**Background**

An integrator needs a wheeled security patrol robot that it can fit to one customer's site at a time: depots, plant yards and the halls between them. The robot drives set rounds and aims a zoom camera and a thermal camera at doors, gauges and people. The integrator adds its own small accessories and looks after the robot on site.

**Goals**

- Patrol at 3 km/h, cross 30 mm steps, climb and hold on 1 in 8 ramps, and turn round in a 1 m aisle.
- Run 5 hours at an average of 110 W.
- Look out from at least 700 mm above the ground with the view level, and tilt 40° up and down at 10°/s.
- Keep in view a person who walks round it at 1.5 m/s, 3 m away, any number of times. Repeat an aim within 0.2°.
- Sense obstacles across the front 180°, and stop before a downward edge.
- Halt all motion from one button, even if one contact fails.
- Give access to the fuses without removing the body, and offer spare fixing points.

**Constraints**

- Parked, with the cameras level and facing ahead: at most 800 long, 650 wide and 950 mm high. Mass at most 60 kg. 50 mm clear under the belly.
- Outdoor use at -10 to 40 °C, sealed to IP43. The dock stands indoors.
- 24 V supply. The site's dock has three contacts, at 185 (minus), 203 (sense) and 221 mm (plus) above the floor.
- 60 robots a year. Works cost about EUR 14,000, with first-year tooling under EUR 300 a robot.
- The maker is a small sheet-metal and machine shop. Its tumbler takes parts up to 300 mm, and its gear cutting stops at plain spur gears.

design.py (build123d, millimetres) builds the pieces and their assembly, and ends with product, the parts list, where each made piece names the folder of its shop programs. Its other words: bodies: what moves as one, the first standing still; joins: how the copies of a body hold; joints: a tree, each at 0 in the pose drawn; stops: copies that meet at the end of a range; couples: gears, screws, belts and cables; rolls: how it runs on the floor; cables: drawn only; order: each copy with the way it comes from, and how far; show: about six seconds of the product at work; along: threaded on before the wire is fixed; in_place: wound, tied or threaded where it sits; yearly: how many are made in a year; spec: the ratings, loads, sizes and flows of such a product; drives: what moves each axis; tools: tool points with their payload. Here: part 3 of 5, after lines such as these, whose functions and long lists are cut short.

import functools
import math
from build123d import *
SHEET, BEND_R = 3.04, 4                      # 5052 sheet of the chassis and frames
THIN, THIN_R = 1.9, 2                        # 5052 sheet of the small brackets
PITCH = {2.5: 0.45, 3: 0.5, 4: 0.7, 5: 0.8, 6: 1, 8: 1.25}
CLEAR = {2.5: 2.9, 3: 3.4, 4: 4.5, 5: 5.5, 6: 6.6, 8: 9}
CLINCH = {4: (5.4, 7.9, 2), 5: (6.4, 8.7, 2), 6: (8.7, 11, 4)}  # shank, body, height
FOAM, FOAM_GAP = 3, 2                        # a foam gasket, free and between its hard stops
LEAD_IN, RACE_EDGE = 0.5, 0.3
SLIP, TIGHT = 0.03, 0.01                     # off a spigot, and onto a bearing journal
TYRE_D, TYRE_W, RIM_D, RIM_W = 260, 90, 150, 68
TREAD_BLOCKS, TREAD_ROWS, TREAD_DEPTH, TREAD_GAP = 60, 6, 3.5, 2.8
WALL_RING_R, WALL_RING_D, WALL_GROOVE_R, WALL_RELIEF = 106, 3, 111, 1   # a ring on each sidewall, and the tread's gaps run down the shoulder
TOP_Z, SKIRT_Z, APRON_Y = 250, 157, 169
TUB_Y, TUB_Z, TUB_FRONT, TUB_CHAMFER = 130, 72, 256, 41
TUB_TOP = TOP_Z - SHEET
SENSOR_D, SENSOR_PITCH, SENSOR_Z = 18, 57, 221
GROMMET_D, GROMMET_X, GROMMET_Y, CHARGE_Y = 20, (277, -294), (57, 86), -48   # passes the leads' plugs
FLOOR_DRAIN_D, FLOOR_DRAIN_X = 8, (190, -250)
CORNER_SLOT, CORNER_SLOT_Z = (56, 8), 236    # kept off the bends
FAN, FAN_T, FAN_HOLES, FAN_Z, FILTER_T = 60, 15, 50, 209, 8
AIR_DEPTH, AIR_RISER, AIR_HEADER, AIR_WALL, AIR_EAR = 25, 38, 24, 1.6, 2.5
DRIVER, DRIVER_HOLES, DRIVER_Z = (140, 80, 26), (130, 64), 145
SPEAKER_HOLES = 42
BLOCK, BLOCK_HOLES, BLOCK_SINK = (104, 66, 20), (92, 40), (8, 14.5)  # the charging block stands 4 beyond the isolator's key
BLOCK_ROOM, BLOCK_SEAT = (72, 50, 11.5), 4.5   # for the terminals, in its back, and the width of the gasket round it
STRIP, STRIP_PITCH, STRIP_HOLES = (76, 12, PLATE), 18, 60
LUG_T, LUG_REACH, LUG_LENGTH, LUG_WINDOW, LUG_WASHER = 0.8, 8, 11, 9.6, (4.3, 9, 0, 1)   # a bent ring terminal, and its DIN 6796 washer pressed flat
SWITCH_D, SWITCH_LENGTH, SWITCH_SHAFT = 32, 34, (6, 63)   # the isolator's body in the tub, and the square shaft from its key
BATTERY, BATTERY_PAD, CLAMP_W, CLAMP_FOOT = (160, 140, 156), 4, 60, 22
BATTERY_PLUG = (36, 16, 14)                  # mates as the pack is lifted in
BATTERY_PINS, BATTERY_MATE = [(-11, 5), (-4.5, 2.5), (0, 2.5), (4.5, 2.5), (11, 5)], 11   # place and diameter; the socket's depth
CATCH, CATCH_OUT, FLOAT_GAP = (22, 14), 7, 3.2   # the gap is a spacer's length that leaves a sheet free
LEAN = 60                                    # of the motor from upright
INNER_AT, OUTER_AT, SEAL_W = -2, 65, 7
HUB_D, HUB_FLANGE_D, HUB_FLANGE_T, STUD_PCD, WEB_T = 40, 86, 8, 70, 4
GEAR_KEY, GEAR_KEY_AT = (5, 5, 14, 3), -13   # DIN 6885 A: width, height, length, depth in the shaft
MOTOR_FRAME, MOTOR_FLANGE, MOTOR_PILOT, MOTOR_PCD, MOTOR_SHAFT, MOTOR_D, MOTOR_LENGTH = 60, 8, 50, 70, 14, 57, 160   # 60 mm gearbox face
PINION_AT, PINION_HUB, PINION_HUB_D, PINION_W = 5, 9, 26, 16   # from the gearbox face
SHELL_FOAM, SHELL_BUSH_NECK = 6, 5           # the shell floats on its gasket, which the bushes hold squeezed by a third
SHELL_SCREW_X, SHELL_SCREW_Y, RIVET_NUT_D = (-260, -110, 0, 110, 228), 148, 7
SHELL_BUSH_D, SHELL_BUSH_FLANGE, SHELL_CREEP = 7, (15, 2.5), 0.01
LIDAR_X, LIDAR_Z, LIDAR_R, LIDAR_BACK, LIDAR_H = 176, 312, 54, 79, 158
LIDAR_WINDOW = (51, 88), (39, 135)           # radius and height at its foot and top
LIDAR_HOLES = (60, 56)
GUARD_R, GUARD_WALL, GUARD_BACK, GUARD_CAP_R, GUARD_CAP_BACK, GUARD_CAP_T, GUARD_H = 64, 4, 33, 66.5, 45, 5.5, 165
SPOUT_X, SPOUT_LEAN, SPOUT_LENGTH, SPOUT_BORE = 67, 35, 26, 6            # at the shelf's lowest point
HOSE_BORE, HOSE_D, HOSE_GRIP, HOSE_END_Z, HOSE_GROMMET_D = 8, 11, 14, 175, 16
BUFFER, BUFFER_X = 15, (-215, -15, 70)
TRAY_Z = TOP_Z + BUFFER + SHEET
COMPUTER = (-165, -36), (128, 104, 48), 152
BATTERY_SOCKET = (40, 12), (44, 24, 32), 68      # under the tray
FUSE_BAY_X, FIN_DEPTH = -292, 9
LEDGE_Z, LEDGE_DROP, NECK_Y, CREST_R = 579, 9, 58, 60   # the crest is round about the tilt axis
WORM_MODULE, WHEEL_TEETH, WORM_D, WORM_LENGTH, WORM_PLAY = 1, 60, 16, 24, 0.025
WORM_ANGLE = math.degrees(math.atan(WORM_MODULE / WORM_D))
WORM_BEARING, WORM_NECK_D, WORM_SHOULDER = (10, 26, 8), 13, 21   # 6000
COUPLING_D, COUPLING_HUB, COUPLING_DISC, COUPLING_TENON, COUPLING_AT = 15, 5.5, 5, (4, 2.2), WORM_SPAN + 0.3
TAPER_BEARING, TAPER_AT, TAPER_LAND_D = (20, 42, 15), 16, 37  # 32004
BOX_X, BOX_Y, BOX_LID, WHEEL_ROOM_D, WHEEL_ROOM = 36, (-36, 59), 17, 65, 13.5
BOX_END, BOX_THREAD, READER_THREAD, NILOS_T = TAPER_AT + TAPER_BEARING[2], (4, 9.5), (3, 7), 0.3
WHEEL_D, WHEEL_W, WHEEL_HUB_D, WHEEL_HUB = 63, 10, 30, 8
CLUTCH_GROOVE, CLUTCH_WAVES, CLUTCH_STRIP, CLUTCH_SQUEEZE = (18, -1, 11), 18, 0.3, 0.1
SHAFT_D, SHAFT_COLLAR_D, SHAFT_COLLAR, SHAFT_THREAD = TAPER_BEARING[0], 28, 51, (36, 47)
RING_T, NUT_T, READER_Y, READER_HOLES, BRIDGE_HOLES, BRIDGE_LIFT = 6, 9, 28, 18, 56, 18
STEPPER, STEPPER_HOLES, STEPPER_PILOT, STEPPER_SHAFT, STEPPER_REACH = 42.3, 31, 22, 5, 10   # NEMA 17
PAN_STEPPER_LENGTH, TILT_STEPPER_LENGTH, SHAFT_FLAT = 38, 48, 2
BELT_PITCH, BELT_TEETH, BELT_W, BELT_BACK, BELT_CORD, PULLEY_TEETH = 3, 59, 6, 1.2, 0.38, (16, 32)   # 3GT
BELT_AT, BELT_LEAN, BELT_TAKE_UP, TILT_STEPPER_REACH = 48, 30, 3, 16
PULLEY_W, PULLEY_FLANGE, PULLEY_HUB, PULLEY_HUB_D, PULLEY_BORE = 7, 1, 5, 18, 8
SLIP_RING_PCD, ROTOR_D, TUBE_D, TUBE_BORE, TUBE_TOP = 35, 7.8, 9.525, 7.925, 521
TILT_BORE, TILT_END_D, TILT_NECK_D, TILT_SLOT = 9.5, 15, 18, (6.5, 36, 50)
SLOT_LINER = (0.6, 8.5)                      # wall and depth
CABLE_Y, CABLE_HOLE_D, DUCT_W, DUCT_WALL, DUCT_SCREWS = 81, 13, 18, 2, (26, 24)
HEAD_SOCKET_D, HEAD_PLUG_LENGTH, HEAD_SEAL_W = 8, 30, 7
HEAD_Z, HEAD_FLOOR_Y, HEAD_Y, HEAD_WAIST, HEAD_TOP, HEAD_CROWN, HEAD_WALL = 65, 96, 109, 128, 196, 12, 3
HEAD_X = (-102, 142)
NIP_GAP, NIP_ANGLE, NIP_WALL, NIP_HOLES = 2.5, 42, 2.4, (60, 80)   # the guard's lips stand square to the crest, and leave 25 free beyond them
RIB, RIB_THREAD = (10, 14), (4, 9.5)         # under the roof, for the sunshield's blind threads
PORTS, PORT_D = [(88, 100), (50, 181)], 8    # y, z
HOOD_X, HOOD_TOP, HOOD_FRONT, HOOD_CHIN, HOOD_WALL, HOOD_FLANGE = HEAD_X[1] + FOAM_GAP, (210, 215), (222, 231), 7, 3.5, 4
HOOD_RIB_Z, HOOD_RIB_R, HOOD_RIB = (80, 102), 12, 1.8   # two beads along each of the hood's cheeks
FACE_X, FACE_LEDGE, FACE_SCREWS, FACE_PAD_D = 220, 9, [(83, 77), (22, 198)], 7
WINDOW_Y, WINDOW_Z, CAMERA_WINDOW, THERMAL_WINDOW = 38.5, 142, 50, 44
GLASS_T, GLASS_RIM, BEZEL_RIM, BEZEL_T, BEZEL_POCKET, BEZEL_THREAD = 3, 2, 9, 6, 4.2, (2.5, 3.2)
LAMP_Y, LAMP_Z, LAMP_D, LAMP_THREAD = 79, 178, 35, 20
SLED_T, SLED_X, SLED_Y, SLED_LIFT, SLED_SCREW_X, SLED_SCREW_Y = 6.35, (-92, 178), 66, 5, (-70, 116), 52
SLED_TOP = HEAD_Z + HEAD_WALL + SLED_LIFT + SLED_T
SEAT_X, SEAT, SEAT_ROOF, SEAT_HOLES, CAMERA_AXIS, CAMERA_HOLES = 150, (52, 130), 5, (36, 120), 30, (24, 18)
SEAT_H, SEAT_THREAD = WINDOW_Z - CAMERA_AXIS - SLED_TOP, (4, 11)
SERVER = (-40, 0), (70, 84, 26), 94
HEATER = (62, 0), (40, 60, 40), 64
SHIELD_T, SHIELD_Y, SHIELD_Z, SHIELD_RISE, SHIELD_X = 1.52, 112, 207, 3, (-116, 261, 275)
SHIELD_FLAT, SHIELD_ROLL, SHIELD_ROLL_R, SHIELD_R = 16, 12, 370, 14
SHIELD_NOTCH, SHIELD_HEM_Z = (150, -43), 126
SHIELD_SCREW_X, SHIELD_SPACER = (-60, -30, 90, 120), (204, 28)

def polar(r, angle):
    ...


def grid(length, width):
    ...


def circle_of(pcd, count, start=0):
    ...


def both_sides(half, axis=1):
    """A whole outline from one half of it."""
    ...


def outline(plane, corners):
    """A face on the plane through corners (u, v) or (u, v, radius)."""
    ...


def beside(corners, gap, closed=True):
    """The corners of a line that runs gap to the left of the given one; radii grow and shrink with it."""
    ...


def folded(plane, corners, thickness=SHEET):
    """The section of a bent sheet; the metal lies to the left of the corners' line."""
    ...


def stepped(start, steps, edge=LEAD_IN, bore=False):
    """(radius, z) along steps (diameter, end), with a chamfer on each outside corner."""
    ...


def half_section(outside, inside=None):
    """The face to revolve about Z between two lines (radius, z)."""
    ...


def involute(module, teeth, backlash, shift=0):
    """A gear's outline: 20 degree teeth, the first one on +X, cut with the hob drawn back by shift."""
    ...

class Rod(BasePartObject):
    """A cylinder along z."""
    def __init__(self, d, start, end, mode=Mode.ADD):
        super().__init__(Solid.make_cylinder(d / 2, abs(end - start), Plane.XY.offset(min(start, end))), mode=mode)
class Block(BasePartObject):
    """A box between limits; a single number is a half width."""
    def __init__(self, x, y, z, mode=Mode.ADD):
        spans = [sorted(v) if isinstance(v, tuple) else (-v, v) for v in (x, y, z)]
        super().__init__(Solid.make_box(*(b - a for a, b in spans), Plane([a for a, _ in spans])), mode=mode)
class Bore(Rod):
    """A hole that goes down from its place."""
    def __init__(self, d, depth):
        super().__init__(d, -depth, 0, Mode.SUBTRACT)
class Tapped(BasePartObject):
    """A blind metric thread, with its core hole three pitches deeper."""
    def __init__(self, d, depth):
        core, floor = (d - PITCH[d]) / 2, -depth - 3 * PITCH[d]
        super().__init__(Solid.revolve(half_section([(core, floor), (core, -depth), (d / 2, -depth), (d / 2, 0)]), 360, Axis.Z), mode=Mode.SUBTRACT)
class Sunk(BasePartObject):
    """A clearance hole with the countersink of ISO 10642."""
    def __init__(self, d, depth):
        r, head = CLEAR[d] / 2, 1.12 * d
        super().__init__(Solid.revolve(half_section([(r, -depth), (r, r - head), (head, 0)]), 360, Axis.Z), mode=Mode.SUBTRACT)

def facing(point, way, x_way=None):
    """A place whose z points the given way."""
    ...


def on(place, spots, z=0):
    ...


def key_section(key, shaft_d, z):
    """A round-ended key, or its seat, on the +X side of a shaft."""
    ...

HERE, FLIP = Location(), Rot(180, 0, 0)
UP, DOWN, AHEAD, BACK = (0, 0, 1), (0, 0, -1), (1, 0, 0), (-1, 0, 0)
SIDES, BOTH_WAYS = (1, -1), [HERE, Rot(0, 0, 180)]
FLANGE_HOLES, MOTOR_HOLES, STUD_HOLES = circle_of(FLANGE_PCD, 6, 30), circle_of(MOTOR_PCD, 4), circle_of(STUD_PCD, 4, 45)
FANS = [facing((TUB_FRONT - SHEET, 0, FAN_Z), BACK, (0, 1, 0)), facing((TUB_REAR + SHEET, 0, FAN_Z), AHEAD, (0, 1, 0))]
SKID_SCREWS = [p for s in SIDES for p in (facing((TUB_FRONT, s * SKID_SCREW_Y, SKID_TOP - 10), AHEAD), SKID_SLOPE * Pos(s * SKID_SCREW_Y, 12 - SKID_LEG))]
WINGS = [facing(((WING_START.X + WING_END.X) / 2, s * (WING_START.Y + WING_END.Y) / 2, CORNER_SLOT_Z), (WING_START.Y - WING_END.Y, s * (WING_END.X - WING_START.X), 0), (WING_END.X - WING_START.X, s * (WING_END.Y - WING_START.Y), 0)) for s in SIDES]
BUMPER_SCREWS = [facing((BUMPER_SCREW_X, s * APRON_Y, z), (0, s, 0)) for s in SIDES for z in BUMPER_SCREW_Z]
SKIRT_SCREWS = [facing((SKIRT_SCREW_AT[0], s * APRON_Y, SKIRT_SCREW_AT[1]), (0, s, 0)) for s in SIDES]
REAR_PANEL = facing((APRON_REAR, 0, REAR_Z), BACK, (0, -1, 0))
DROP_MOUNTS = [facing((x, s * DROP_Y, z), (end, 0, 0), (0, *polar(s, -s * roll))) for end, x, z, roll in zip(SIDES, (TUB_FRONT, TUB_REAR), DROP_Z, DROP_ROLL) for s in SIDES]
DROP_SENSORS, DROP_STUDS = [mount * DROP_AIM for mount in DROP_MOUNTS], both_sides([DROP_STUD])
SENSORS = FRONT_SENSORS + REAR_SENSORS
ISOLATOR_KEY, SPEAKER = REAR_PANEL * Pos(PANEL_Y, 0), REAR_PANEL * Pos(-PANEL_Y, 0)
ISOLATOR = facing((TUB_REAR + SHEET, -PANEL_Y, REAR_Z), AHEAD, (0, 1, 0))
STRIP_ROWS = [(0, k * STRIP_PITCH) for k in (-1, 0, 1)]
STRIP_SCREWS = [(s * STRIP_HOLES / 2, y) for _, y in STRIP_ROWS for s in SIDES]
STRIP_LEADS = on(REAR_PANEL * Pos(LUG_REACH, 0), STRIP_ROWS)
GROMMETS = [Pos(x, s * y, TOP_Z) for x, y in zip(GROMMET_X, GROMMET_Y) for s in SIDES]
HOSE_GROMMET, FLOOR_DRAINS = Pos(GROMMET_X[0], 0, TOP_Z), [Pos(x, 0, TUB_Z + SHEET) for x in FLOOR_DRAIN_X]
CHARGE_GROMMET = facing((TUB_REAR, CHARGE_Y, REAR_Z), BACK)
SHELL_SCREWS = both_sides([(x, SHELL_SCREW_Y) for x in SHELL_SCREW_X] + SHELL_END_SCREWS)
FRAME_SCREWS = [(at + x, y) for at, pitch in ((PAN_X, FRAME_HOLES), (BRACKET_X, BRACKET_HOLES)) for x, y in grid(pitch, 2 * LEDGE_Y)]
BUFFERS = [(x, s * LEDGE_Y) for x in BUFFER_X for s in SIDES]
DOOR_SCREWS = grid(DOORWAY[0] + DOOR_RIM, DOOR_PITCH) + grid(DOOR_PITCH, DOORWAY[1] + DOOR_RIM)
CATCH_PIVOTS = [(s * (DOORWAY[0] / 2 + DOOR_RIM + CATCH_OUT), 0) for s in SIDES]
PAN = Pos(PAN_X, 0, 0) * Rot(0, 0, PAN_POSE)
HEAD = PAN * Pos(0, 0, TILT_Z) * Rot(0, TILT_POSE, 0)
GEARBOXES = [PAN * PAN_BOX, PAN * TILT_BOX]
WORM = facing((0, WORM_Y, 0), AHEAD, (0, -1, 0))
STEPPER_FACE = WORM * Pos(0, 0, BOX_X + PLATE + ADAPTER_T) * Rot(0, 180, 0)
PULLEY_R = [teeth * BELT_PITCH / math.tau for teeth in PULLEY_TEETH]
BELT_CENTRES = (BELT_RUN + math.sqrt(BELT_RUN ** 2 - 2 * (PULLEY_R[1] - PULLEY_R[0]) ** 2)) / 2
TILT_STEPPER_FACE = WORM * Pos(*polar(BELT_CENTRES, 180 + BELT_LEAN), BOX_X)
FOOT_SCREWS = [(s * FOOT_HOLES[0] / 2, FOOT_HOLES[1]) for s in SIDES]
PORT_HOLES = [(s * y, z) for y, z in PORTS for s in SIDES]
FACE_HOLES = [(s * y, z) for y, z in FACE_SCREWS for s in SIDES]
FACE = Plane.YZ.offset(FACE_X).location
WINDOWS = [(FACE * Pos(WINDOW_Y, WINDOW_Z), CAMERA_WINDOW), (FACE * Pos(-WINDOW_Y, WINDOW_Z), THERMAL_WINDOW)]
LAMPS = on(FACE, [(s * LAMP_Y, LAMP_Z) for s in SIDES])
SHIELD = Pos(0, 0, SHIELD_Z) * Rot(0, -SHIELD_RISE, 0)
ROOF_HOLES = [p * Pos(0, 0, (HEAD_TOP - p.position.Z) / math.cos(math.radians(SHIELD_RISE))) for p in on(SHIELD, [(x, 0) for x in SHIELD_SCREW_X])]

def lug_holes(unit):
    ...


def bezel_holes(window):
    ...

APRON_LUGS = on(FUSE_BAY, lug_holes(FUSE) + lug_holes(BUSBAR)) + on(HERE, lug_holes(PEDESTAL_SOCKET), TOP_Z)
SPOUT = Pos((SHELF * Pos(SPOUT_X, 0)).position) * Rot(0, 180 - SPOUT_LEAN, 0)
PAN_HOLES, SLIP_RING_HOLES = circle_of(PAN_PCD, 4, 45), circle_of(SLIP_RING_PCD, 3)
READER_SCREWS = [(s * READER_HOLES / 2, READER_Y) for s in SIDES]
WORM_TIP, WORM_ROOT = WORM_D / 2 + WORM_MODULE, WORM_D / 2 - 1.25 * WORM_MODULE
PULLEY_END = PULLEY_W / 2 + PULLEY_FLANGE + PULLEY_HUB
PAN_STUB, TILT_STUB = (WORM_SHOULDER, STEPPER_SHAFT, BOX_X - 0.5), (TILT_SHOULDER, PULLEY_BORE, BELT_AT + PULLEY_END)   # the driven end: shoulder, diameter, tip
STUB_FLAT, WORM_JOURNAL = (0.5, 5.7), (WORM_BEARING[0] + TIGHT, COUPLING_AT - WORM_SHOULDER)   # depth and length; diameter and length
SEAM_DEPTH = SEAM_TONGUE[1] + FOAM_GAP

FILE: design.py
def make_nip_guard():  # closes the wedge between the head's floor and the crest, and pushes a finger ahead of it
    reach = HEAD_Z * math.tan(math.radians(NIP_ANGLE))
    sector = [(0, 0), (reach, HEAD_Z), (-reach, HEAD_Z)]
    with BuildPart() as guard:
        extrude(outline(Plane.XZ, sector), NECK_Y, both=True)
        Block(reach - 1.2, NECK_Y, (0, HEAD_Z), Mode.INTERSECT)
        for s in SIDES:
            extrude(outline(Plane.XZ.offset(s * NIP_WALL / 2), beside(sector, NIP_WALL)), s * (NECK_Y - 2.5 * NIP_WALL), mode=Mode.SUBTRACT)
        with Locations(Plane.XZ.location):
            Rod(2 * (CREST_R + NIP_GAP), -NECK_Y, NECK_Y, Mode.SUBTRACT)
        with Locations(*on(HERE, grid(*NIP_HOLES), HEAD_Z)):
            Bore(CLEAR[4], NIP_WALL)
    return guard.part


def head_corners(top=HEAD_TOP, chin=0):
    """The head's section (y, z, radius), anticlockwise."""
    half = [(HEAD_FLOOR_Y, HEAD_Z, 8), (HEAD_Y, HEAD_WAIST, 60), (HEAD_Y, top - HEAD_CROWN, SHIELD_R), (SHIELD_FLAT + 6, top, 80)]
    return ([(0, HEAD_Z - chin, 900)] if chin else []) + both_sides(half, 0)


def head_section():
    """The extruded profile: a tube with four open screw ports and a rib for the sunshield's screws."""
    with BuildSketch() as inner:
        add(outline(Plane.XY, beside(head_corners(), HEAD_WALL)))
        with Locations(*PORT_HOLES):
            Circle(PORT_D / 2, mode=Mode.SUBTRACT)
        for s in SIDES:
            with Locations((s * (PORTS[0][0] + 12), PORTS[0][1])):
                Rectangle(20, HEAD_WALL, mode=Mode.SUBTRACT)
            with Locations((s * PORTS[1][0], PORTS[1][1] + 10)):
                Rectangle(HEAD_WALL, 16, mode=Mode.SUBTRACT)
        with Locations((0, HEAD_TOP)):
            RectangleRounded(RIB[0], 2 * RIB[1], 1.5, mode=Mode.SUBTRACT)
    with BuildSketch() as section:
        add(outline(Plane.XY, head_corners()))
        add(inner.sketch, mode=Mode.SUBTRACT)
        with Locations(*PORT_HOLES):
            Circle((4 - PITCH[4]) / 2, mode=Mode.SUBTRACT)
        with Locations(*((y, z - PORT_D / 2) for y, z in PORT_HOLES)):
            Rectangle(1.6, PORT_D, mode=Mode.SUBTRACT)
    return section.sketch


PORT_THREAD = 14
HEAD_FOOT_HOLES = [(x, s * y) for x, y in FOOT_SCREWS for s in SIDES]
SLED_SCREWS = [(x, s * SLED_SCREW_Y) for x in SLED_SCREW_X for s in SIDES]


def make_head_body():
    with BuildPart() as body:
        extrude(Plane.YZ.offset(HEAD_X[0]) * head_section(), HEAD_X[1] - HEAD_X[0], dir=AHEAD)
        with Locations(*(facing((x, y, z), (s, 0, 0)) for x, s in zip(HEAD_X, (-1, 1)) for y, z in PORT_HOLES)):
            Bore(4, PORT_THREAD)
        with Locations(*on(HERE, HEAD_FOOT_HOLES, HEAD_Z + HEAD_WALL)):
            Bore(CLINCH[5][0], HEAD_WALL)
        with Locations(*on(HERE, grid(*NIP_HOLES), HEAD_Z + HEAD_WALL)):
            Bore(CLINCH[4][0], HEAD_WALL)
        with Locations(*on(HERE, SLED_SCREWS, HEAD_Z + HEAD_WALL)):
            Bore(CLEAR[4], HEAD_WALL)
        with Locations((0, CABLE_Y, HEAD_Z + HEAD_WALL)):
            Bore(HEAD_SOCKET_D + 0.2, HEAD_WALL)
        with Locations(*(hole * Pos(0, 0, 1) for hole in ROOF_HOLES)):
            Tapped(RIB_THREAD[0], RIB_THREAD[1] + 1)
    return body.part


def make_head_gasket():  # wider than the body's wall, and located by an ear on each of the four hard stops
    with BuildPart() as gasket:
        with BuildSketch():
            add(outline(Plane.XY, head_corners()))
            add(outline(Plane.XY, beside(head_corners(), HEAD_SEAL_W)), mode=Mode.SUBTRACT)
            for y, z in PORT_HOLES:
                out = Vector(0, 1.5) if z > HEAD_WAIST else Vector(math.copysign(3.5, y), 0)
                with Locations(Vector(y, z) + out):
                    SlotCenterPoint((0, 0), out, PORT_D + 6)
            with Locations(*PORT_HOLES):
                Circle(PORT_D / 2, mode=Mode.SUBTRACT)
        extrude(amount=FOAM)
    return gasket.part


def make_head_cover():
    with BuildPart() as cover:
        extrude(outline(Plane.XY, head_corners()), SHEET)
        with Locations(*on(HERE, PORT_HOLES, SHEET)):
            Bore(CLEAR[4], SHEET)
    return cover.part


def face_corners(inset):
    return beside(head_corners(HOOD_TOP[0]), inset)


FACE_SEAT = FACE_X - SHEET - FOAM_GAP


def face_opening():
    with BuildSketch() as opening:
        add(outline(Plane.XY, face_corners(FACE_LEDGE)))
        for y, z in FACE_HOLES:
            with Locations((y, z + math.copysign(5, z - WINDOW_Z))):
                SlotCenterToCenter(10, 2 * FACE_PAD_D, rotation=90, mode=Mode.SUBTRACT)
    return opening.sketch


def make_hood():
    ledge = FACE_SEAT - 8
    with BuildPart() as hood:
        loft([outline(Plane.YZ.offset(HOOD_X), head_corners(HOOD_TOP[0], 0.5)), outline(Plane.YZ.offset(HOOD_FRONT[1]), head_corners(HOOD_TOP[1], HOOD_CHIN))], ruled=True)
        cheek = Vector(HEAD_Y - HEAD_FLOOR_Y, HEAD_WAIST - HEAD_Z).normalized()
        beads = [Vector(HEAD_FLOOR_Y, HEAD_Z) + cheek * ((z - HEAD_Z) / cheek.Y) + Vector(-cheek.Y, cheek.X) * (HOOD_RIB_R - HOOD_RIB) for z in HOOD_RIB_Z]
        with Locations(*on(Plane.YZ.location, both_sides([(bead.X, bead.Y) for bead in beads], 0))):
            Rod(2 * HOOD_RIB_R, HOOD_X, HOOD_FRONT[1])
        brow = [(HOOD_FRONT[0], 0), (HOOD_FRONT[0], HEAD_Z), (HOOD_FRONT[1] - 2, HEAD_WAIST + 12), (HOOD_FRONT[1] - 0.5, HOOD_TOP[1] + 1), (HOOD_FRONT[1] + 5, HOOD_TOP[1] + 1), (HOOD_FRONT[1] + 5, 0)]
        extrude(outline(Plane.XZ, brow), SHIELD_Y, both=True, mode=Mode.SUBTRACT)
        extrude(outline(Plane.YZ.offset(FACE_SEAT), face_corners(HOOD_WALL)), 30, mode=Mode.SUBTRACT)
        extrude(Plane.YZ.offset(ledge) * face_opening(), 8, dir=AHEAD, mode=Mode.SUBTRACT)
        extrude(outline(Plane.YZ.offset(HOOD_X + HOOD_FLANGE), face_corners(HEAD_WALL - 0.2)), ledge - HOOD_X - HOOD_FLANGE, mode=Mode.SUBTRACT)
        window = [(PORTS[0][0] - 8, HEAD_Z + HEAD_SEAL_W, 2), (PORTS[0][0] - 8, PORTS[1][1] - 7, 8)]
        extrude(outline(Plane.YZ.offset(HOOD_X), both_sides(window, 0)), HOOD_FLANGE, mode=Mode.SUBTRACT)
        with Locations(*on(Plane.YZ.offset(HOOD_X).location, PORT_HOLES)):  # pads, the gasket's hard stops
            Rod(PORT_D, -FOAM_GAP, 0)
            Rod(CLEAR[4], -FOAM_GAP, HOOD_FLANGE, Mode.SUBTRACT)
        with Locations(*on(Plane.YZ.offset(FACE_SEAT + FOAM_GAP).location, FACE_HOLES)):  # pads with blind holes for M3 inserts
            Rod(FACE_PAD_D, -FOAM_GAP, 0)
            Bore(4, 8)
    return hood.part


def make_face_gasket():
    with BuildPart() as gasket:
        extrude(outline(Plane.XY, face_corners(HOOD_WALL + 0.3)), FOAM)
        extrude(face_opening(), FOAM, dir=UP, mode=Mode.SUBTRACT)
        with Locations(*on(HERE, FACE_HOLES, FOAM)):
            Bore(FACE_PAD_D, FOAM)
    return gasket.part


def make_faceplate():
    with BuildPart() as plate:
        extrude(outline(Plane.XY, face_corners(HOOD_WALL + 0.3)), -SHEET)
        with Locations(*FACE_HOLES):
            Sunk(3, SHEET)
        for place, window in WINDOWS:
            with Locations(FACE.inverse() * place):
                Bore(window, SHEET)
                with Locations(*bezel_holes(window)):
                    Bore(CLEAR[2.5], SHEET)
        with Locations(*(FACE.inverse() * lamp for lamp in LAMPS)):
            Bore(LAMP_THREAD + 0.4, SHEET)
    return plate.part


def bezel_lines(window):
    r, glass = window / 2, window / 2 + GLASS_RIM + 0.15
    return [(r + BEZEL_RIM, 0), (r + BEZEL_RIM, BEZEL_T - 1), (r + BEZEL_RIM - 1, BEZEL_T)], [(glass + 0.3, 0), (glass, 0.3), (glass, BEZEL_POCKET), (r, BEZEL_POCKET), (r, BEZEL_T - 1), (r + 1, BEZEL_T)]


def bezel(window):
    with BuildPart() as ring:
        revolve(half_section(*bezel_lines(window)), Axis.Z)
        with Locations(*(Pos(x, y) * FLIP for x, y in bezel_holes(window))):
            Tapped(*BEZEL_THREAD)
    return ring.part


def make_camera_bezel():
    return bezel(CAMERA_WINDOW)


def make_thermal_bezel():
    return bezel(THERMAL_WINDOW)


def make_sled():
    with BuildPart() as sled:
        extrude(outline(Plane.XY, both_sides([(x, -SLED_Y, 5) for x in SLED_X])), SLED_T)
        with BuildSketch():
            with Locations((SEAT_X, 0)):
                RectangleRounded(SEAT[0] - 20, SEAT[1] - 34, 6)
            with Locations(*((HEATER[0][0], s * 38) for s in SIDES)):
                RectangleRounded(84, 36, 8)
            with Locations(SERVER[0]):
                RectangleRounded(46, 66, 8)
        extrude(amount=SLED_T, mode=Mode.SUBTRACT)
        with Locations(*on(HERE, SLED_SCREWS + lug_holes(SERVER) + lug_holes(HEATER), SLED_T)):
            Bore(4, SLED_T)
        with Locations(*on(Pos(SEAT_X, 0) * FLIP, grid(*SEAT_HOLES))):
            Sunk(4, SLED_T)
    return sled.part


SEAT_CAMERA_HOLES = [(x, s * WINDOW_Y + y) for s in SIDES for x, y in grid(*CAMERA_HOLES)]


def make_camera_seat():  # both cameras stand on its one milled face
    with BuildPart() as seat:
        with BuildSketch():
            RectangleRounded(*SEAT, 3)
        extrude(amount=SEAT_H)
        with BuildSketch():
            RectangleRounded(SEAT[0] - 8, SEAT[1] - 20, 6.5)
        extrude(amount=SEAT_H - SEAT_ROOF, mode=Mode.SUBTRACT)
        with Locations(*on(FLIP, grid(*SEAT_HOLES))):
            Tapped(*SEAT_THREAD)
        with Locations(*on(HERE, SEAT_CAMERA_HOLES, SEAT_H)):
            Bore(CLEAR[3], SEAT_ROOF)
    return seat.part


def make_sunshield():
    """z = 0 is the underside of its crown."""
    rear, corner, peak = SHIELD_X
    bend = SHIELD_FLAT + SHIELD_ROLL_R * math.tan(math.radians(SHIELD_ROLL / 2))
    drop = (SHIELD_Y - bend) * math.tan(math.radians(SHIELD_ROLL))
    reach = SHIELD_R * math.tan(math.radians(45 - SHIELD_ROLL / 2))
    eaves, crown_y = -drop - reach - 1, SHIELD_Y - reach - 2
    hem = lambda x: (x, SHIELD_HEM_Z - SHIELD_Z - x * math.tan(math.radians(SHIELD_RISE)), 5)
    with BuildPart() as shield:
        section = both_sides([(-SHIELD_Y, -100), (-SHIELD_Y, -drop, SHIELD_R), (-bend, 0, SHIELD_ROLL_R)], 0)
        extrude(folded(Plane.YZ.offset(rear), section, SHIELD_T), peak - rear)
        side = [(rear, 5), hem(rear), hem(SHIELD_NOTCH[0] - 6), (*SHIELD_NOTCH, 10), (corner, eaves), (peak, eaves), (peak, 5)]
        extrude(outline(Plane.XZ, side), 2 * SHIELD_Y, both=True, mode=Mode.INTERSECT)
        with BuildSketch(Plane.XY.offset(5)):
            with BuildLine():
                Polyline((corner, -crown_y), (corner, -2 * SHIELD_Y), (peak + 5, -2 * SHIELD_Y), (peak + 5, 2 * SHIELD_Y), (corner, 2 * SHIELD_Y), (corner, crown_y))
                ThreePointArc((corner, crown_y), (peak - 1, 0), (corner, -crown_y))
            make_face()
        extrude(amount=-40, mode=Mode.SUBTRACT)
        with Locations(*((x, 0, SHIELD_T) for x in SHIELD_SCREW_X)):
            Bore(CLEAR[4], SHIELD_T)
    return shield.part


def make_shield_spacer():  # holds the sunshield off the body
    length, width = SHIELD_SPACER
    mid = sum(SHIELD_SCREW_X) / len(SHIELD_SCREW_X)
    with BuildPart() as spacer:
        with BuildSketch(Plane.XY.offset(HEAD_TOP)):
            with Locations((mid, 0)):
                RectangleRounded(length, width, 6)
        extrude(amount=25)
        split(bisect_by=Plane(SHIELD), keep=Keep.BOTTOM)
        with Locations(*(SHIELD * Pos(x, 0) for x in SHIELD_SCREW_X)):
            Bore(CLEAR[4], 25)
        with BuildSketch(Plane.XY.offset(HEAD_TOP)):
            for a, b in zip(SHIELD_SCREW_X, SHIELD_SCREW_X[1:]):
                with Locations(((a + b) / 2, 0)):
                    RectangleRounded(b - a - 14, width - 8, 4)
        extrude(amount=25, mode=Mode.SUBTRACT)
    return spacer.part


# ---- Bought parts, to their catalogue sizes
def solid_of(outside, inside=None):
    with BuildPart() as part:
        revolve(half_section(outside, inside), Axis.Z)
    return part.part


def ring(bore, outside, start, end):
    return solid_of([(outside / 2, start), (outside / 2, end)], [(bore / 2, start), (bore / 2, end)])


def hexagon(across, z):
    return outline(Plane.XY.offset(z), circle_of(across / math.cos(math.radians(30)), 6))


@functools.cache
def make_screw(name):
    standard, size = name.split()
    d, length = map(float, size[1:].split("x"))
    r, tip = d / 2, [(0.38 * d, -length), (d / 2, 0.12 * d - length)]
    cap = {2.5: 4.5, 3: 5.5, 4: 7, 5: 8.5, 6: 10, 8: 13}[d] / 2
    head, key = {"ISO4762": ([(r, 0), (cap, 0), (cap, 0.9 * d), (cap - 0.1 * d, d)], 0.78),
                 "ISO7380": ([(r, 0), (0.95 * d, 0), (0.95 * d, 0.08 * d), (0.75 * d, 0.35 * d), (0.4 * d, 0.55 * d)], 0.62),
                 "ISO10642": ([(r, -0.62 * d), (1.12 * d, 0)], 0.64), "ISO4026": ([(r, 0)], 0.5)}[standard]
    with BuildPart() as screw:
        revolve(half_section(tip + head), Axis.Z)
        extrude(hexagon(key * d, head[-1][1]), -0.42 * d, mode=Mode.SUBTRACT)
    return screw.part


def make_nut(d, across, height):
    with BuildPart() as nut:
        extrude(hexagon(across, 0), height)
        revolve(half_section([(across / 2, 0), (0.6 * across, 0.04 * across), (0.6 * across, height - 0.04 * across), (across / 2, height)]), Axis.Z, mode=Mode.INTERSECT)
        Rod(d, 0, height, Mode.SUBTRACT)
    return nut.part


def make_nylon_nut(d):
    across, height, top = {3: (5.5, 2.4, 4), 4: (7, 3.2, 5), 5: (8, 4.7, 6.2), 8: (13, 6.8, 9.2)}[d]
    collar = [(0.47 * across, height), (0.47 * across, height + 0.6 * (top - height)), (0.4 * across, top)]
    with BuildPart() as nut:
        add([make_nut(d, across, height), solid_of(collar, [(d / 2, height), (d / 2, top)])])
    return nut.part


def make_stud(d, length):
    return solid_of([(d / 2, 0), (d / 2, length - 0.5), (d / 2 - 0.5, length)])


def make_clinch_nut(d):
    shank, body, height = CLINCH[d]
    return solid_of([(shank / 2, -0.9), (shank / 2, 0), (body / 2, 0), (body / 2, height)], [(d / 2, -0.9), (d / 2, height)])


def make_rivet_nut():
    return solid_of([(5, 0), (5, FOAM_GAP), (RIVET_NUT_D / 2, FOAM_GAP), (RIVET_NUT_D / 2, 17)], [(2.5, 0), (2.5, 15), (0, 15), (0, 17)])


def make_race(bearing, inner):
    bore, outside, width = bearing
    middle = bore + 0.32 * (outside - bore)
    if inner:
        return solid_of([(middle / 2, 0), (middle / 2, width)], stepped(0, [(bore, width)], RACE_EDGE, bore=True))
    return solid_of(stepped(0, [(outside, width)], RACE_EDGE), [(middle / 2 + 0.2, 0), (middle / 2 + 0.2, width)])


def make_taper_race(inner):
    bore, outside, width = TAPER_BEARING
    if inner:
        return solid_of([(14, 0), (18.5, width)], stepped(0, [(bore, width)], RACE_EDGE, bore=True))
    return solid_of(stepped(0, [(outside, 12)], RACE_EDGE), [(14.2, 0), (17.8, 12)])


def make_nilos_ring():
    return solid_of([(19.6, -3), (19.6, NILOS_T)], [(19.6 - NILOS_T, -3), (19.6 - NILOS_T, 0), (SHAFT_D / 2, 0), (SHAFT_D / 2, NILOS_T)])


def make_lip_seal(shaft, outside, width=SEAL_W):
    r, wall, k = shaft / 2, outside / 2, width / SEAL_W
    return solid_of([(wall, 0), (wall, width)], [(wall - 1.5 * k, 0), (wall - 1.5 * k, width - 1.5 * k), (r + 2.5 * k, width - 1.5 * k), (r + 2.5 * k, k), (r, 1.5 * k), (r, 2.5 * k), (r + k, 3.5 * k), (r + k, width)])


def make_worm_wheel():
    """A stock wheel with a throat: its teeth rise round the worm, which bears across their whole width."""
    twist = math.degrees(math.tan(math.radians(WORM_ANGLE)) / (WORM_MODULE * WHEEL_TEETH / 2))
    section = lambda z: Pos(0, 0, z) * Rot(0, 0, twist * z) * involute(WORM_MODULE, WHEEL_TEETH, WORM_PLAY, WORM_TIP - math.sqrt(WORM_TIP ** 2 - z ** 2))
    start, end = -WHEEL_W / 2, WHEEL_W / 2 + WHEEL_HUB
    with BuildPart() as wheel:
        loft([section(k * WHEEL_W / 4) for k in range(-2, 3)])
        Rod(WHEEL_D, start, end, Mode.INTERSECT)
        Rod(WHEEL_HUB_D, 0, end)
        revolve(half_section(stepped(start, [(SHAFT_D + 0.02, end)], bore=True)), Axis.Z, mode=Mode.SUBTRACT)
    return wheel.part


def make_tolerance_ring():
    """A split band of waves; free, they stand higher than the wheel's bore leaves room for."""
    floor, start, end = CLUTCH_GROOVE
    step, crest = 360 / CLUTCH_WAVES, SHAFT_D / 2 + CLUTCH_SQUEEZE - CLUTCH_STRIP
    waves = [(r, (k + share) * step) for k in range(CLUTCH_WAVES) for r, share in ((floor / 2, 0), (floor / 2, 0.25), (crest, 0.5), (crest, 0.75))][:-2]
    with BuildPart() as band:
        extrude(outline(Plane.XY.offset(start + 0.1), [polar(r + CLUTCH_STRIP, a) for r, a in waves] + [polar(r, a) for r, a in waves[::-1]]), end - start - 0.2)
    return band.part


PULLEY_SET = facing((0, PULLEY_HUB_D / 2, PULLEY_END - PULLEY_HUB / 2), (0, 1, 0))


def pulley_screw(bore):
    """The set screw's place, with its tip on the shaft's flat."""
    return PULLEY_SET * Pos(0, 0, (bore - PULLEY_HUB_D) / 2 - STUB_FLAT[0] + 5)


def make_pulley(k, bore):
    r, half = PULLEY_R[k] - BELT_CORD, PULLEY_W / 2
    with BuildPart() as pulley:
        Rod(2 * r, -half, half)
        with PolarLocations(r - 0.3, PULLEY_TEETH[k]):
            Rod(1.7, -half, half, Mode.SUBTRACT)
        for s in SIDES:
            Rod(round(2 * r + 3.4), s * half, s * (half + PULLEY_FLANGE))
        Rod(PULLEY_HUB_D, half, PULLEY_END)
        revolve(half_section(stepped(-half - PULLEY_FLANGE, [(bore, PULLEY_END)], RACE_EDGE, bore=True)), Axis.Z, mode=Mode.SUBTRACT)
        with Locations(PULLEY_SET):
            Bore(3, PULLEY_HUB_D / 2)
    return pulley.part


def make_belt():  # x runs from the worm to the motor; its teeth are left out
    wrap = math.degrees(math.acos((PULLEY_R[1] - PULLEY_R[0]) / BELT_CENTRES))
    with BuildPart() as belt:
        for out, mode in ((BELT_BACK, Mode.ADD), (0, Mode.SUBTRACT)):
            small, large = (r - BELT_CORD + out for r in PULLEY_R)
            near, far = [polar(large, a) for a in (wrap, 180, -wrap)], [Vector(BELT_CENTRES, 0) + polar(small, a) for a in (-wrap, 0, wrap)]
            with BuildSketch():
                with BuildLine():
                    for first, second in ((near, far), (far, near)):
                        ThreePointArc(*first)
                        Line(first[2], second[0])
                make_face()
            extrude(amount=BELT_W / 2, both=True, mode=mode)
    return belt.part


COUPLING_SET = facing((0, COUPLING_D / 2, COUPLING_HUB / 2), (0, 1, 0))
COUPLING_SCREW = COUPLING_SET * Pos(0, 0, -STUB_FLAT[0])   # the set screw's place, with its tip on the shaft's flat


def make_coupling_hub():
    width, height = COUPLING_TENON
    with BuildPart() as hub:
        add(ring(STEPPER_SHAFT, COUPLING_D, 0, COUPLING_HUB + height))
        for s in SIDES:
            Block(COUPLING_D, (s * width / 2, s * COUPLING_D), (COUPLING_HUB, COUPLING_HUB + height), Mode.SUBTRACT)
        with Locations(COUPLING_SET):
            Bore(3, COUPLING_D / 2)
    return hub.part


def make_coupling_disc():
    width, height = COUPLING_TENON
    with BuildPart() as disc:
        add(ring(STEPPER_SHAFT + 1, COUPLING_D, 0, COUPLING_DISC))
        with Locations(HERE, Pos(0, 0, COUPLING_DISC) * Rot(180, 0, 90)):
            Block(COUPLING_D, width / 2, (0, height), Mode.SUBTRACT)
    return disc.part


def make_circlip(bore, outside, thickness):
    with BuildPart() as clip:
        add(ring(bore, outside, 0, thickness))
        Block((0, outside), 2, (0, thickness), Mode.SUBTRACT)
    return clip.part


def make_o_ring(bore, cord):
    with BuildPart() as o_ring:
        Torus((bore + cord) / 2, cord / 2)
    return o_ring.part


def make_key(key):
    with BuildPart() as part:
        extrude(key_section(key, 2 * key[3], 0), key[1])
    return part.part


def make_tyre():
    r, half, rim, bead = TYRE_D / 2, TYRE_W / 2, RIM_D / 2, RIM_W / 2
    root, row = r - TREAD_DEPTH - 2, 2 * (half - 3) / TREAD_ROWS
    crown = lambda z: r - 4 * abs((abs(z) - TREAD_GAP / 2) / (half - 3)) ** 2.5
    wall = [(rim, -bead), (rim + 9, -bead), (rim + 11, 5 - half, 3), (rim + 24, -half - 0.5, 30), (root - 2, 0.5 - half), (root - 0.5, 2 - half)]
    air = [(rim, 6 - bead), (rim + 25, 4 - half, 14), (root - 5, 7 - half, 12)]
    step, gap = 360 / TREAD_BLOCKS, math.degrees(TREAD_GAP / r)
    blocks = lambda z, shift: Wire.make_polygon([(*polar(radius, (j + shift) * step + a), z) for j in range(TREAD_BLOCKS) for radius, a in ((root, 0), (crown(z), 0), (crown(z), step - gap), (root, step - gap))])
    with BuildPart() as tyre:
        revolve(outline(Plane.XZ, both_sides(wall)), Axis.Z)
        revolve(outline(Plane.XZ, both_sides(air)), Axis.Z, mode=Mode.SUBTRACT)
        for s, k in ((-1, 0), (1, TREAD_ROWS - 1)):
            with Locations((0, 0, s * (half + WALL_RELIEF - WALL_RING_D / 2))):
                Torus(WALL_RING_R, WALL_RING_D / 2)
            with PolarLocations(0, TREAD_BLOCKS, (k * step - gap) / 2):
                Block((WALL_GROOVE_R, r), TREAD_GAP / 2, (s * (half - 1.5 * WALL_RELIEF), s * (half + 1)), Mode.SUBTRACT)
        rows = []
        for k in range(TREAD_ROWS):
            a = (k - TREAD_ROWS / 2) * row + TREAD_GAP / 2 * (k > 0)
            b = (k + 1 - TREAD_ROWS / 2) * row - TREAD_GAP / 2 * (k < TREAD_ROWS - 1)
            rows.append(Solid.make_loft([blocks(a, k / 2), blocks(b, k / 2)], ruled=True).cut(Solid.make_cylinder(root - 3, TYRE_W, Plane.XY.offset(-half))))
        add(rows, clean=False)
    return tyre.part


def make_rim():
    r, bead, web = RIM_D / 2, RIM_W / 2, WEB_T / 2
    side = [(HUB_D / 2, LEAD_IN - web), (HUB_D / 2 + LEAD_IN, -web), (r - 1.5, -web, 3), (r - 1.5, -bead - 1.5, 3), (r + 8, -bead - 1.5), (r + 8, -bead), (r, -bead)]
    with BuildPart() as rim:
        revolve(outline(Plane.XZ, both_sides(side)), Axis.Z)
        with Locations(*on(HERE, STUD_HOLES, web)):
            Bore(CLEAR[8], WEB_T)
        with Locations(facing((r - 6, 0, -bead / 2), (-1, 0, -1))):  # the valve points inboard
            Rod(7.7, -5, 22)
    return rim.part


MOTOR_OUTLET = (MOTOR_D / 2 + 5, 22 - MOTOR_LENGTH)   # radius, z


def make_gearmotor():
    r = MOTOR_D / 2
    with BuildPart() as motor:
        with BuildSketch():
            RectangleRounded(MOTOR_FRAME, MOTOR_FRAME, 5.5, rotation=45)
            with Locations(*MOTOR_HOLES):
                Circle(CLEAR[5] / 2, mode=Mode.SUBTRACT)
        extrude(amount=-MOTOR_FLANGE)
        body = [(r - 4, 12 - MOTOR_LENGTH), (r - 0.5, 40 - MOTOR_LENGTH), (r, -60), (r - 2, -54), (r, 0), (MOTOR_PILOT / 2 - SLIP / 2, 2.5)]   # encoder, brake, motor, adapter, gearbox, pilot
        revolve(half_section(stepped(-MOTOR_LENGTH, [(2 * radius, end) for radius, end in body])), Axis.Z)
        Rod(17.1, -12, 2.5, Mode.SUBTRACT)
        with Locations(facing((0, 0, MOTOR_OUTLET[1]), (*polar(1, -LEAN), 0))):
            Rod(12, 0, MOTOR_OUTLET[0])
    return motor.part


def make_gearmotor_output():
    end = PINION_AT + PINION_HUB + PINION_W
    with BuildPart() as shaft:
        revolve(half_section(stepped(-11.9, [(17, PINION_AT), (MOTOR_SHAFT - 0.01, end)])), Axis.Z)
        extrude(key_section((GEAR_KEY[0], GEAR_KEY[1], 20, GEAR_KEY[3]), MOTOR_SHAFT, (PINION_AT + end) / 2), GEAR_KEY[1])
    return shaft.part


def make_motor_driver():
    length, width, height = DRIVER
    with BuildPart() as driver:
        Block(length / 2, width / 2, (0, 3))
        Block(length / 2 - 11, width / 2, (0, height))
        Block(length / 2 - 14, (width / 2, width / 2 + 8), (10, height + 4))
        with Locations(*on(HERE, grid(*DRIVER_HOLES), 3)):
            Bore(CLEAR[4], 3)
    return driver.part


def make_fan():
    """Blows along its own z."""
    with BuildPart() as fan:
        with BuildSketch():
            RectangleRounded(FAN, FAN, 4)
            Circle(FAN / 2 - 2, mode=Mode.SUBTRACT)
            Circle(13)
            with PolarLocations(20, 7):
                Rectangle(20, 7, rotation=20)
            with Locations(*grid(FAN_HOLES, FAN_HOLES)):
                Circle(CLEAR[4] / 2, mode=Mode.SUBTRACT)
        extrude(amount=FAN_T)
    return fan.part


def make_fan_filter():
    with BuildPart() as frame:
        with BuildSketch():
            RectangleRounded(FAN, FAN, 4)
        extrude(amount=FILTER_T)
        Rod(FAN - 6, 0, FILTER_T - 2, Mode.SUBTRACT)
        with Locations(*((0, k * 2) for k in range(-9, 10))):
            Block(19, 0.45, (0, FILTER_T), Mode.SUBTRACT)
        with Locations(*on(FLIP, grid(FAN_HOLES, FAN_HOLES))):
            Bore(4, FILTER_T)
    return frame.part


def make_battery():
    length, width, height = BATTERY
    with BuildPart() as battery:
        with BuildSketch():
            RectangleRounded(length, width, 6)
        extrude(amount=height)
        with Locations((*BATTERY_SOCKET[0], height)):
            Block(BATTERY_PLUG[0] / 2, BATTERY_PLUG[1] / 2, (0, BATTERY_PLUG[2]))
        chamfer(battery.edges().group_by(Axis.Z)[-1], 3)
        for x, d in BATTERY_PINS:
            with Locations((BATTERY_SOCKET[0][0] + x, BATTERY_SOCKET[0][1], height + BATTERY_PLUG[2])):
                Bore(d, BATTERY_MATE)
    return battery.part


def lugged(unit):
    """A cased unit with a screw lug at each end."""
    _, (length, width, height), over = unit
    with BuildPart() as case:
        with BuildSketch():
            RectangleRounded(length, width, 3)
        extrude(amount=height)
        chamfer(case.edges().group_by(Axis.Z)[-1], 1)
        with BuildSketch():
            RectangleRounded(over, min(width - 8, 30), 3)
            with Locations(*((x - unit[0][0], 0) for x, _ in lug_holes(unit))):
                Circle(CLEAR[4] / 2, mode=Mode.SUBTRACT)
        extrude(amount=2)
    return case.part


def make_battery_socket():
    height = BATTERY_SOCKET[1][2]
    with BuildPart() as socket:
        add(lugged(BATTERY_SOCKET))
        Block(BATTERY_PLUG[0] / 2 + LEAD_IN, BATTERY_PLUG[1] / 2 + LEAD_IN, (height - BATTERY_MATE, height), Mode.SUBTRACT)
        for x, d in BATTERY_PINS:
            with Locations((x, 0)):
                Rod(d, height - BATTERY_MATE, height - 2)
    return socket.part


def make_computer():
    _, (length, width, height), _ = COMPUTER
    with BuildPart() as computer:
        add(lugged(COMPUTER))
        with Locations(*((0, k * 8) for k in range(-5, 6))):
            Block(length / 2, 2.5, (height - FIN_DEPTH, height), Mode.SUBTRACT)
    return computer.part


def make_buffer():
    with BuildPart() as buffer:
        Rod(BUFFER, 0, BUFFER)
        Rod(4, -6, 0)
        Rod(4, BUFFER - 6, BUFFER, Mode.SUBTRACT)
    return buffer.part


def make_grommet(d):
    r = d / 2
    return solid_of([(r - 0.5, -SHEET - 2), (r + 1, -SHEET - 0.5), (r + 1, -SHEET), (r, -SHEET), (r, 0), (r + 2.5, 0), (r + 2.5, 1.8)], [(r - 2.5, -SHEET - 2), (r - 2.5, 1.8)])


def make_drain_valve():
    r = FLOOR_DRAIN_D / 2
    return solid_of([(1.2, -SHEET - 8), (r + 1, -SHEET - 0.5), (r + 1, -SHEET), (r, -SHEET), (r, 0), (r + 2, 0), (r + 2, 0.8)], [(0.4, -SHEET - 8), (r - 1.5, -SHEET), (r - 1.5, 0.8)])


def make_drain_hose():
    start = SPOUT * Pos(0, 0, SPOUT_LENGTH - HOSE_GRIP)
    knee = Plane.YZ.offset(GROMMET_X[0]).intersect(SPOUT.z_axis)
    with BuildPart() as hose:
        with BuildLine() as run:
            FilletPolyline(start.position, knee, (knee.X, 0, HOSE_END_Z), radius=4 * HOSE_D)
        with BuildSketch(Plane(start)):
            Circle(HOSE_D / 2)
            Circle(HOSE_BORE / 2, mode=Mode.SUBTRACT)
        sweep(path=run.wire())
    return hose.part


def make_slot_liner():
    width, start, end = TILT_SLOT
    oval = lambda grown: key_section((width + grown, 0, end - start + grown, TILT_BORE / 2), 0, (start + end) / 2)
    with BuildPart() as liner:
        extrude(oval(0.2), -SLOT_LINER[1])
        extrude(oval(-2 * SLOT_LINER[0]), -SLOT_LINER[1], mode=Mode.SUBTRACT)
    return liner.part


def make_shell_bush():
    d, height = SHELL_BUSH_FLANGE
    return solid_of([(SHELL_BUSH_D / 2, -SHELL_BUSH_NECK), (SHELL_BUSH_D / 2, 0), (d / 2, 0), (d / 2, height)], [(2.6, -SHELL_BUSH_NECK), (2.6, height)])


SENSOR_LENGTH, SENSOR_NUT = 30, 4


def make_sensor():
    r = SENSOR_D / 2
    return solid_of([(4, -SENSOR_LENGTH), (4, 4 - SENSOR_LENGTH), (r, 4 - SENSOR_LENGTH), (r, 6.5), (r - 1, 7.5), (r - 2, 7.5), (r - 2.5, 6.7)])


def make_corner_lamp():
    with BuildPart() as lamp:
        Block(CORNER_SLOT[0] / 2 + 3, CORNER_SLOT[1] / 2 + 4, (-SHEET - 7, -SHEET))
        Block(CORNER_SLOT[0] / 2 - 0.3, CORNER_SLOT[1] / 2 - 0.3, (-SHEET, -2))
    return lamp.part


PANEL_THREAD, PANEL_NUT = 22, 5

def make_isolator():
    """Its body and terminals lie inside the tub, and its sealed neck passes the wall."""
    with BuildPart() as switch:
        with BuildSketch():
            RectangleRounded(SWITCH_D, SWITCH_D, 5)
        extrude(amount=SWITCH_LENGTH)
        Rod(PANEL_THREAD, -14, 0)
        Block(SWITCH_SHAFT[0] / 2 + 0.2, SWITCH_SHAFT[0] / 2 + 0.2, (-14, 0), Mode.SUBTRACT)
    return switch.part


def make_isolator_key():
    with BuildPart() as key:
        revolve(half_section([(PANEL_THREAD / 2, -14), (PANEL_THREAD / 2, 0), (15, 0), (15, 3), (9, 6)]), Axis.Z)
        Block(3, 14, (5, 16))
        Block(SWITCH_SHAFT[0] / 2, SWITCH_SHAFT[0] / 2, (-SWITCH_SHAFT[1], 0))
    return key.part


def make_ring_terminal():
    with BuildPart() as lug:
        Rod(8, 0, LUG_T)
        Block((0, LUG_REACH), 2.2, (0, LUG_T))
        with Locations((LUG_REACH, 0)):
            Rod(5, 0, LUG_LENGTH)
        Rod(LUG_WASHER[0], 0, LUG_T, Mode.SUBTRACT)
    return lug.part


def make_stop_button():
    return solid_of([(10, -40), (10, -14), (PANEL_THREAD / 2, -14), (PANEL_THREAD / 2, 0), (15, 0), (15, 6), (9, 6), (9, 13), (20, 14), (20, 19), (15, 23), (6, 25)])


def make_antenna():
    return solid_of([(6, -12), (6, 0), (23, 0), (23, 9), (19, 14), (8, 16)])


def make_release_socket():
    return solid_of([(6, -12), (6, 0), (9, 0), (9, 3), (7.5, 3), (7.5, 13), (6.5, 14)])


def make_head_socket():
    r = HEAD_SOCKET_D / 2
    return solid_of([(r, -12), (r, 0), (r + 2, 0), (r + 2, 3), (r, 3), (r, 7)])


def make_head_plug():
    r = HEAD_SOCKET_D / 2
    return solid_of([(r + 1, 0), (r + 1, HEAD_PLUG_LENGTH - 8), (3.2, HEAD_PLUG_LENGTH)], [(r, 0), (r, 5), (0, 5), (0, HEAD_PLUG_LENGTH)])


def make_speaker():
    with BuildPart() as speaker:
        with BuildSketch():
            RectangleRounded(SPEAKER_HOLES + 8, SPEAKER_HOLES + 8, 4)
            with Locations(*grid(SPEAKER_HOLES, SPEAKER_HOLES)):
                Circle(CLEAR[3] / 2, mode=Mode.SUBTRACT)
        extrude(amount=4)
        revolve(half_section([(23, 0), (23, 4), (14, 11), (14, 20)]), Axis.Z)
        revolve(half_section([(21, 0), (6, 6)]), Axis.Z, mode=Mode.SUBTRACT)
    return speaker.part


def make_lidar():
    (foot_r, foot), (top_r, top) = LIDAR_WINDOW
    side = LIDAR_R - 2
    with BuildPart() as lidar:
        revolve(half_section([(LIDAR_R, 0), (LIDAR_R, foot - 6), (foot_r + 1, foot - 5), (foot_r + 1, foot), (foot_r, foot), (top_r, top), (LIDAR_R - 3, top + 1), (LIDAR_R - 1, top + 3), (LIDAR_R - 1, top + 12), (LIDAR_R, top + 13), (LIDAR_R, LIDAR_H)]), Axis.Z)
        extrude(outline(Plane.XY, both_sides([(-LIDAR_BACK, -side, 5), (-GUARD_BACK + 5, -side, 5)])), LIDAR_H)
        Block((-LIDAR_BACK + 6, 0), side, (0, foot - 6))
        with Locations(*((-LIDAR_BACK + 12, s * side, foot + 24) for s in SIDES)):
            Block(14, 4, 7, Mode.SUBTRACT)
        with Locations(*(Rot(0, 0, a) * Pos(foot_r - 4, 0, foot + 9) for a in range(-105, 106, 30))):  # contamination sensors
            Sphere(4)
        with Locations(*on(FLIP, grid(*LIDAR_HOLES))):
            Bore(5, 10)
    return lidar.part


def make_stepper(length):
    with BuildPart() as motor:
        extrude(outline(Plane.XY, [(x * (STEPPER / 2 - a), y * (STEPPER / 2 - b)) for (x, y), cuts in zip(((1, 1), (-1, 1), (-1, -1), (1, -1)), (1, -1, 1, -1)) for a, b in ((0, 3), (3, 0))[::cuts]]), -length)
        Rod(STEPPER_PILOT - SLIP, 0, 2)
        Rod(STEPPER_SHAFT + 0.1, -12, 2, Mode.SUBTRACT)
        with Locations(*grid(STEPPER_HOLES, STEPPER_HOLES)):
            Bore(3, 5)
    return motor.part


def make_stepper_rotor(reach):
    with BuildPart() as rotor:
        Rod(STEPPER_SHAFT - 0.01, -11.9, reach)
        Block(STEPPER_SHAFT, (SHAFT_FLAT, STEPPER_SHAFT), (3, reach), Mode.SUBTRACT)
    return rotor.part


def make_window(window):
    return solid_of([(window / 2 + GLASS_RIM, 0), (window / 2 + GLASS_RIM, GLASS_T)])


def make_encoder_ring():
    return solid_of([(14, 0), (14, 1), (20, 1), (20, RING_T)], [(SHAFT_D / 2, 0), (SHAFT_D / 2, RING_T)])


def make_encoder_reader():
    with BuildPart() as reader:
        Block(READER_HOLES / 2 + 4, (21, READER_Y + 5), (-RING_T, 0))
        with Locations(*READER_SCREWS):
            Bore(CLEAR[3], RING_T)
    return reader.part


def make_lock_nut():
    with BuildPart() as nut:
        add(ring(SHAFT_D, 32, 0, NUT_T))
        with PolarLocations(16, 4):
            Block(2, 2, (0, NUT_T), Mode.SUBTRACT)
    return nut.part


def make_slip_ring():
    with BuildPart() as body:
        Rod(44.5, -2.5, 0)
        Rod(22, -28, 0)
        Rod(ROTOR_D + 0.1, -20, 0, Mode.SUBTRACT)
        with Locations(*on(FLIP, SLIP_RING_HOLES, 2.5)):
            Bore(CLEAR[3], 2.5)
    return body.part


def make_shaft_plug():
    return solid_of([(TILT_BORE / 2 - 0.3, -6), (TILT_BORE / 2 + 0.15, -5), (TILT_BORE / 2 + 0.15, 0), (9.5, 0), (9.5, 0.6), (8, 1.2)])


CAMERA_FRONT = FACE_X - SHEET - 4 - SEAT_X


def camera(length, width, height, lens_d, lens):
    with BuildPart() as body:
        Block((CAMERA_FRONT - length, CAMERA_FRONT - lens), width / 2, (0, height))
        with Locations(facing((CAMERA_FRONT, 0, CAMERA_AXIS), AHEAD)):
            Rod(lens_d, -lens, 0)
            Bore(lens_d - 6, 2)
        with Locations(*on(FLIP, grid(*CAMERA_HOLES))):
            Bore(3, 6)
    return body.part


def make_zoom_camera():
    return camera(96, 50, 58, 46, 14)


def make_thermal_camera():
    return camera(84, 46, 53, 42, 40)


def make_lamp():
    r, thread = LAMP_D / 2, LAMP_THREAD / 2
    return solid_of([(thread, -24), (thread, 0), (r, 0), (r, 4), (r - 1.5, 6), (r - 6, 6), (r - 7, 4), (5, 1.5), (3.5, 1.5), (3, 4), (1.5, 5)])


# ---- Where each copy stands; a screw, nut or ring comes from its own +z
def each(places, *inside):
    return [p * q for p in places for q in inside]


def lift(z):
    return Pos(0, 0, z)


TRAY, SLED, INSIDE = lift(TRAY_Z), HEAD * lift(SLED_TOP), lift(-SHEET) * FLIP
COVER_PORTS = [HEAD * facing((HEAD_X[0] - FOAM_GAP - SHEET, y, z), BACK) for y, z in PORT_HOLES]
SEALED_M4 = COVER_PORTS + each(on(HEAD, SLED_SCREWS, HEAD_Z), FLIP)
BEZEL_SCREWS = [HEAD * place * Pos(x, y) * INSIDE for place, window in WINDOWS for x, y in bezel_holes(window)]
SEAL_WASHER, BEZEL_WASHER = (4.3, 9, 0, 0.8), (2.7, 6, 0, 0.5)
SLOT_WASHER = (3.2, 9, 0, 1)   # DIN 7349: thick, so that it bridges the slot and the screw stops short of the floor of the stepper's hole
PAN_WORM, TILT_WORM = each(GEARBOXES, WORM)
WORM_BEARINGS = [screw * end for screw, stub in ((PAN_WORM, PAN_STUB), (TILT_WORM, TILT_STUB)) for end in (lift(stub[0]), FLIP * lift(WORM_SHOULDER))]
PAN_STEPPER, TILT_STEPPER = GEARBOXES[0] * STEPPER_FACE, GEARBOXES[1] * TILT_STEPPER_FACE
MOTOR_PULLEY, WORM_PULLEY = TILT_STEPPER * lift(BELT_AT - BOX_X) * Rot(0, 180, 0), TILT_WORM * lift(BELT_AT)
RING_TERMINALS = each(on(REAR_PANEL, STRIP_ROWS, BLOCK[2] - STRIP[2]), FLIP)
COUPLING_HUBS = each([PAN_WORM], lift(COUPLING_AT), lift(COUPLING_AT + 2 * COUPLING_HUB + COUPLING_DISC) * Rot(0, 180, 90))
BEHIND_THIN, UNDER_TRAY, HEAD_SOCKET = lift(-THIN) * FLIP, TRAY * lift(-SHEET), HEAD * Pos(0, CABLE_Y, HEAD_Z + HEAD_WALL)
CATCHES = each(BOTH_WAYS, Pos(*CATCH_PIVOTS[0], TUB_Z - FOAM_GAP - FLOAT_GAP - SHEET))
SHELL_BUSHES = each(on(HERE, SHELL_SCREWS, TUB_TOP), FLIP)
SEAM_GASKET = PAN * Plane.YZ.offset(SEAM_DEPTH - FOAM).location
PLACES = {
    "Tub": [HERE], "Left side": [HERE], "Right side": [HERE], "Apron": [HERE], "Bumper": [HERE], "Skid plate": [HERE],
    "Floor nut": on(HERE, DOOR_SCREWS + CATCH_PIVOTS, TUB_Z - FOAM_GAP), "Drain valve": FLOOR_DRAINS,
    "Ledge nut": each(on(lift(TUB_TOP), FRAME_SCREWS), FLIP),
    "Bumper nut": each(BUMPER_SCREWS, lift(-2 * SHEET) * FLIP),
    "Bumper screw": BUMPER_SCREWS,
    "Skirt nut": each(SKIRT_SCREWS, INSIDE), "Skirt screw": SKIRT_SCREWS,
    "Skid screw": each(SKID_SCREWS, lift(THIN)), "Skid nut": each(SKID_SCREWS, INSIDE),
    "Apron nut": each(on(HERE, BUFFERS, TOP_Z) + on(REAR_PANEL, grid(*BLOCK_HOLES)) + APRON_LUGS, INSIDE),
    "Sensor": SENSORS, "Drop sensor": DROP_SENSORS,
    "Sensor nut": each(SENSORS, HERE, INSIDE) + each(DROP_SENSORS, HERE, BEHIND_THIN),
    "Drop bracket": DROP_MOUNTS, "Drop stud": each(DROP_MOUNTS, *on(HERE, DROP_STUDS, -SHEET)), "Drop nut": each(DROP_MOUNTS, *on(HERE, DROP_STUDS, THIN)),
    "Corner lamp": WINGS,
    "Grommet": GROMMETS + [CHARGE_GROMMET], "Hose grommet": [HOSE_GROMMET],
    "Isolator": [ISOLATOR], "Isolator key": [ISOLATOR_KEY], "Isolator nut": each([ISOLATOR, ISOLATOR_KEY], INSIDE),
    "Speaker": [SPEAKER * INSIDE], "Speaker screw": on(SPEAKER, grid(SPEAKER_HOLES, SPEAKER_HOLES)),
    "Speaker nut": on(SPEAKER * INSIDE, grid(SPEAKER_HOLES, SPEAKER_HOLES), 4),
    "Charging block": [REAR_PANEL], "Block gasket": [REAR_PANEL * lift(FOAM_GAP - FOAM)], "Lead grommet": STRIP_LEADS,
    "Charging strip": on(REAR_PANEL, STRIP_ROWS, BLOCK[2] - STRIP[2]),
    "Strip screw": each(on(REAR_PANEL, STRIP_SCREWS, BLOCK_ROOM[2]), FLIP),
    "Ring terminal": RING_TERMINALS, "Terminal washer": each(RING_TERMINALS, lift(LUG_T)), "Terminal screw": each(RING_TERMINALS, lift(LUG_T + LUG_WASHER[3])),
    "Block screw": on(REAR_PANEL, grid(*BLOCK_HOLES), BLOCK[2] - BLOCK_SINK[1]),
    # The rear fan blows in, through the air duct and over the computer; the front one blows out of the tub
    "Fan": [FANS[0] * lift(FAN_T) * FLIP, FANS[1]], "Fan filter": each(FANS, INSIDE), "Air duct": [FANS[1] * lift(FAN_T)],
    "Fan screw": on(FANS[0], grid(FAN_HOLES, FAN_HOLES), FAN_T) + on(FANS[1], grid(FAN_HOLES, FAN_HOLES)[::2], FAN_T),
    "Air duct screw": on(FANS[1], grid(FAN_HOLES, FAN_HOLES)[1::2], FAN_T + AIR_EAR),
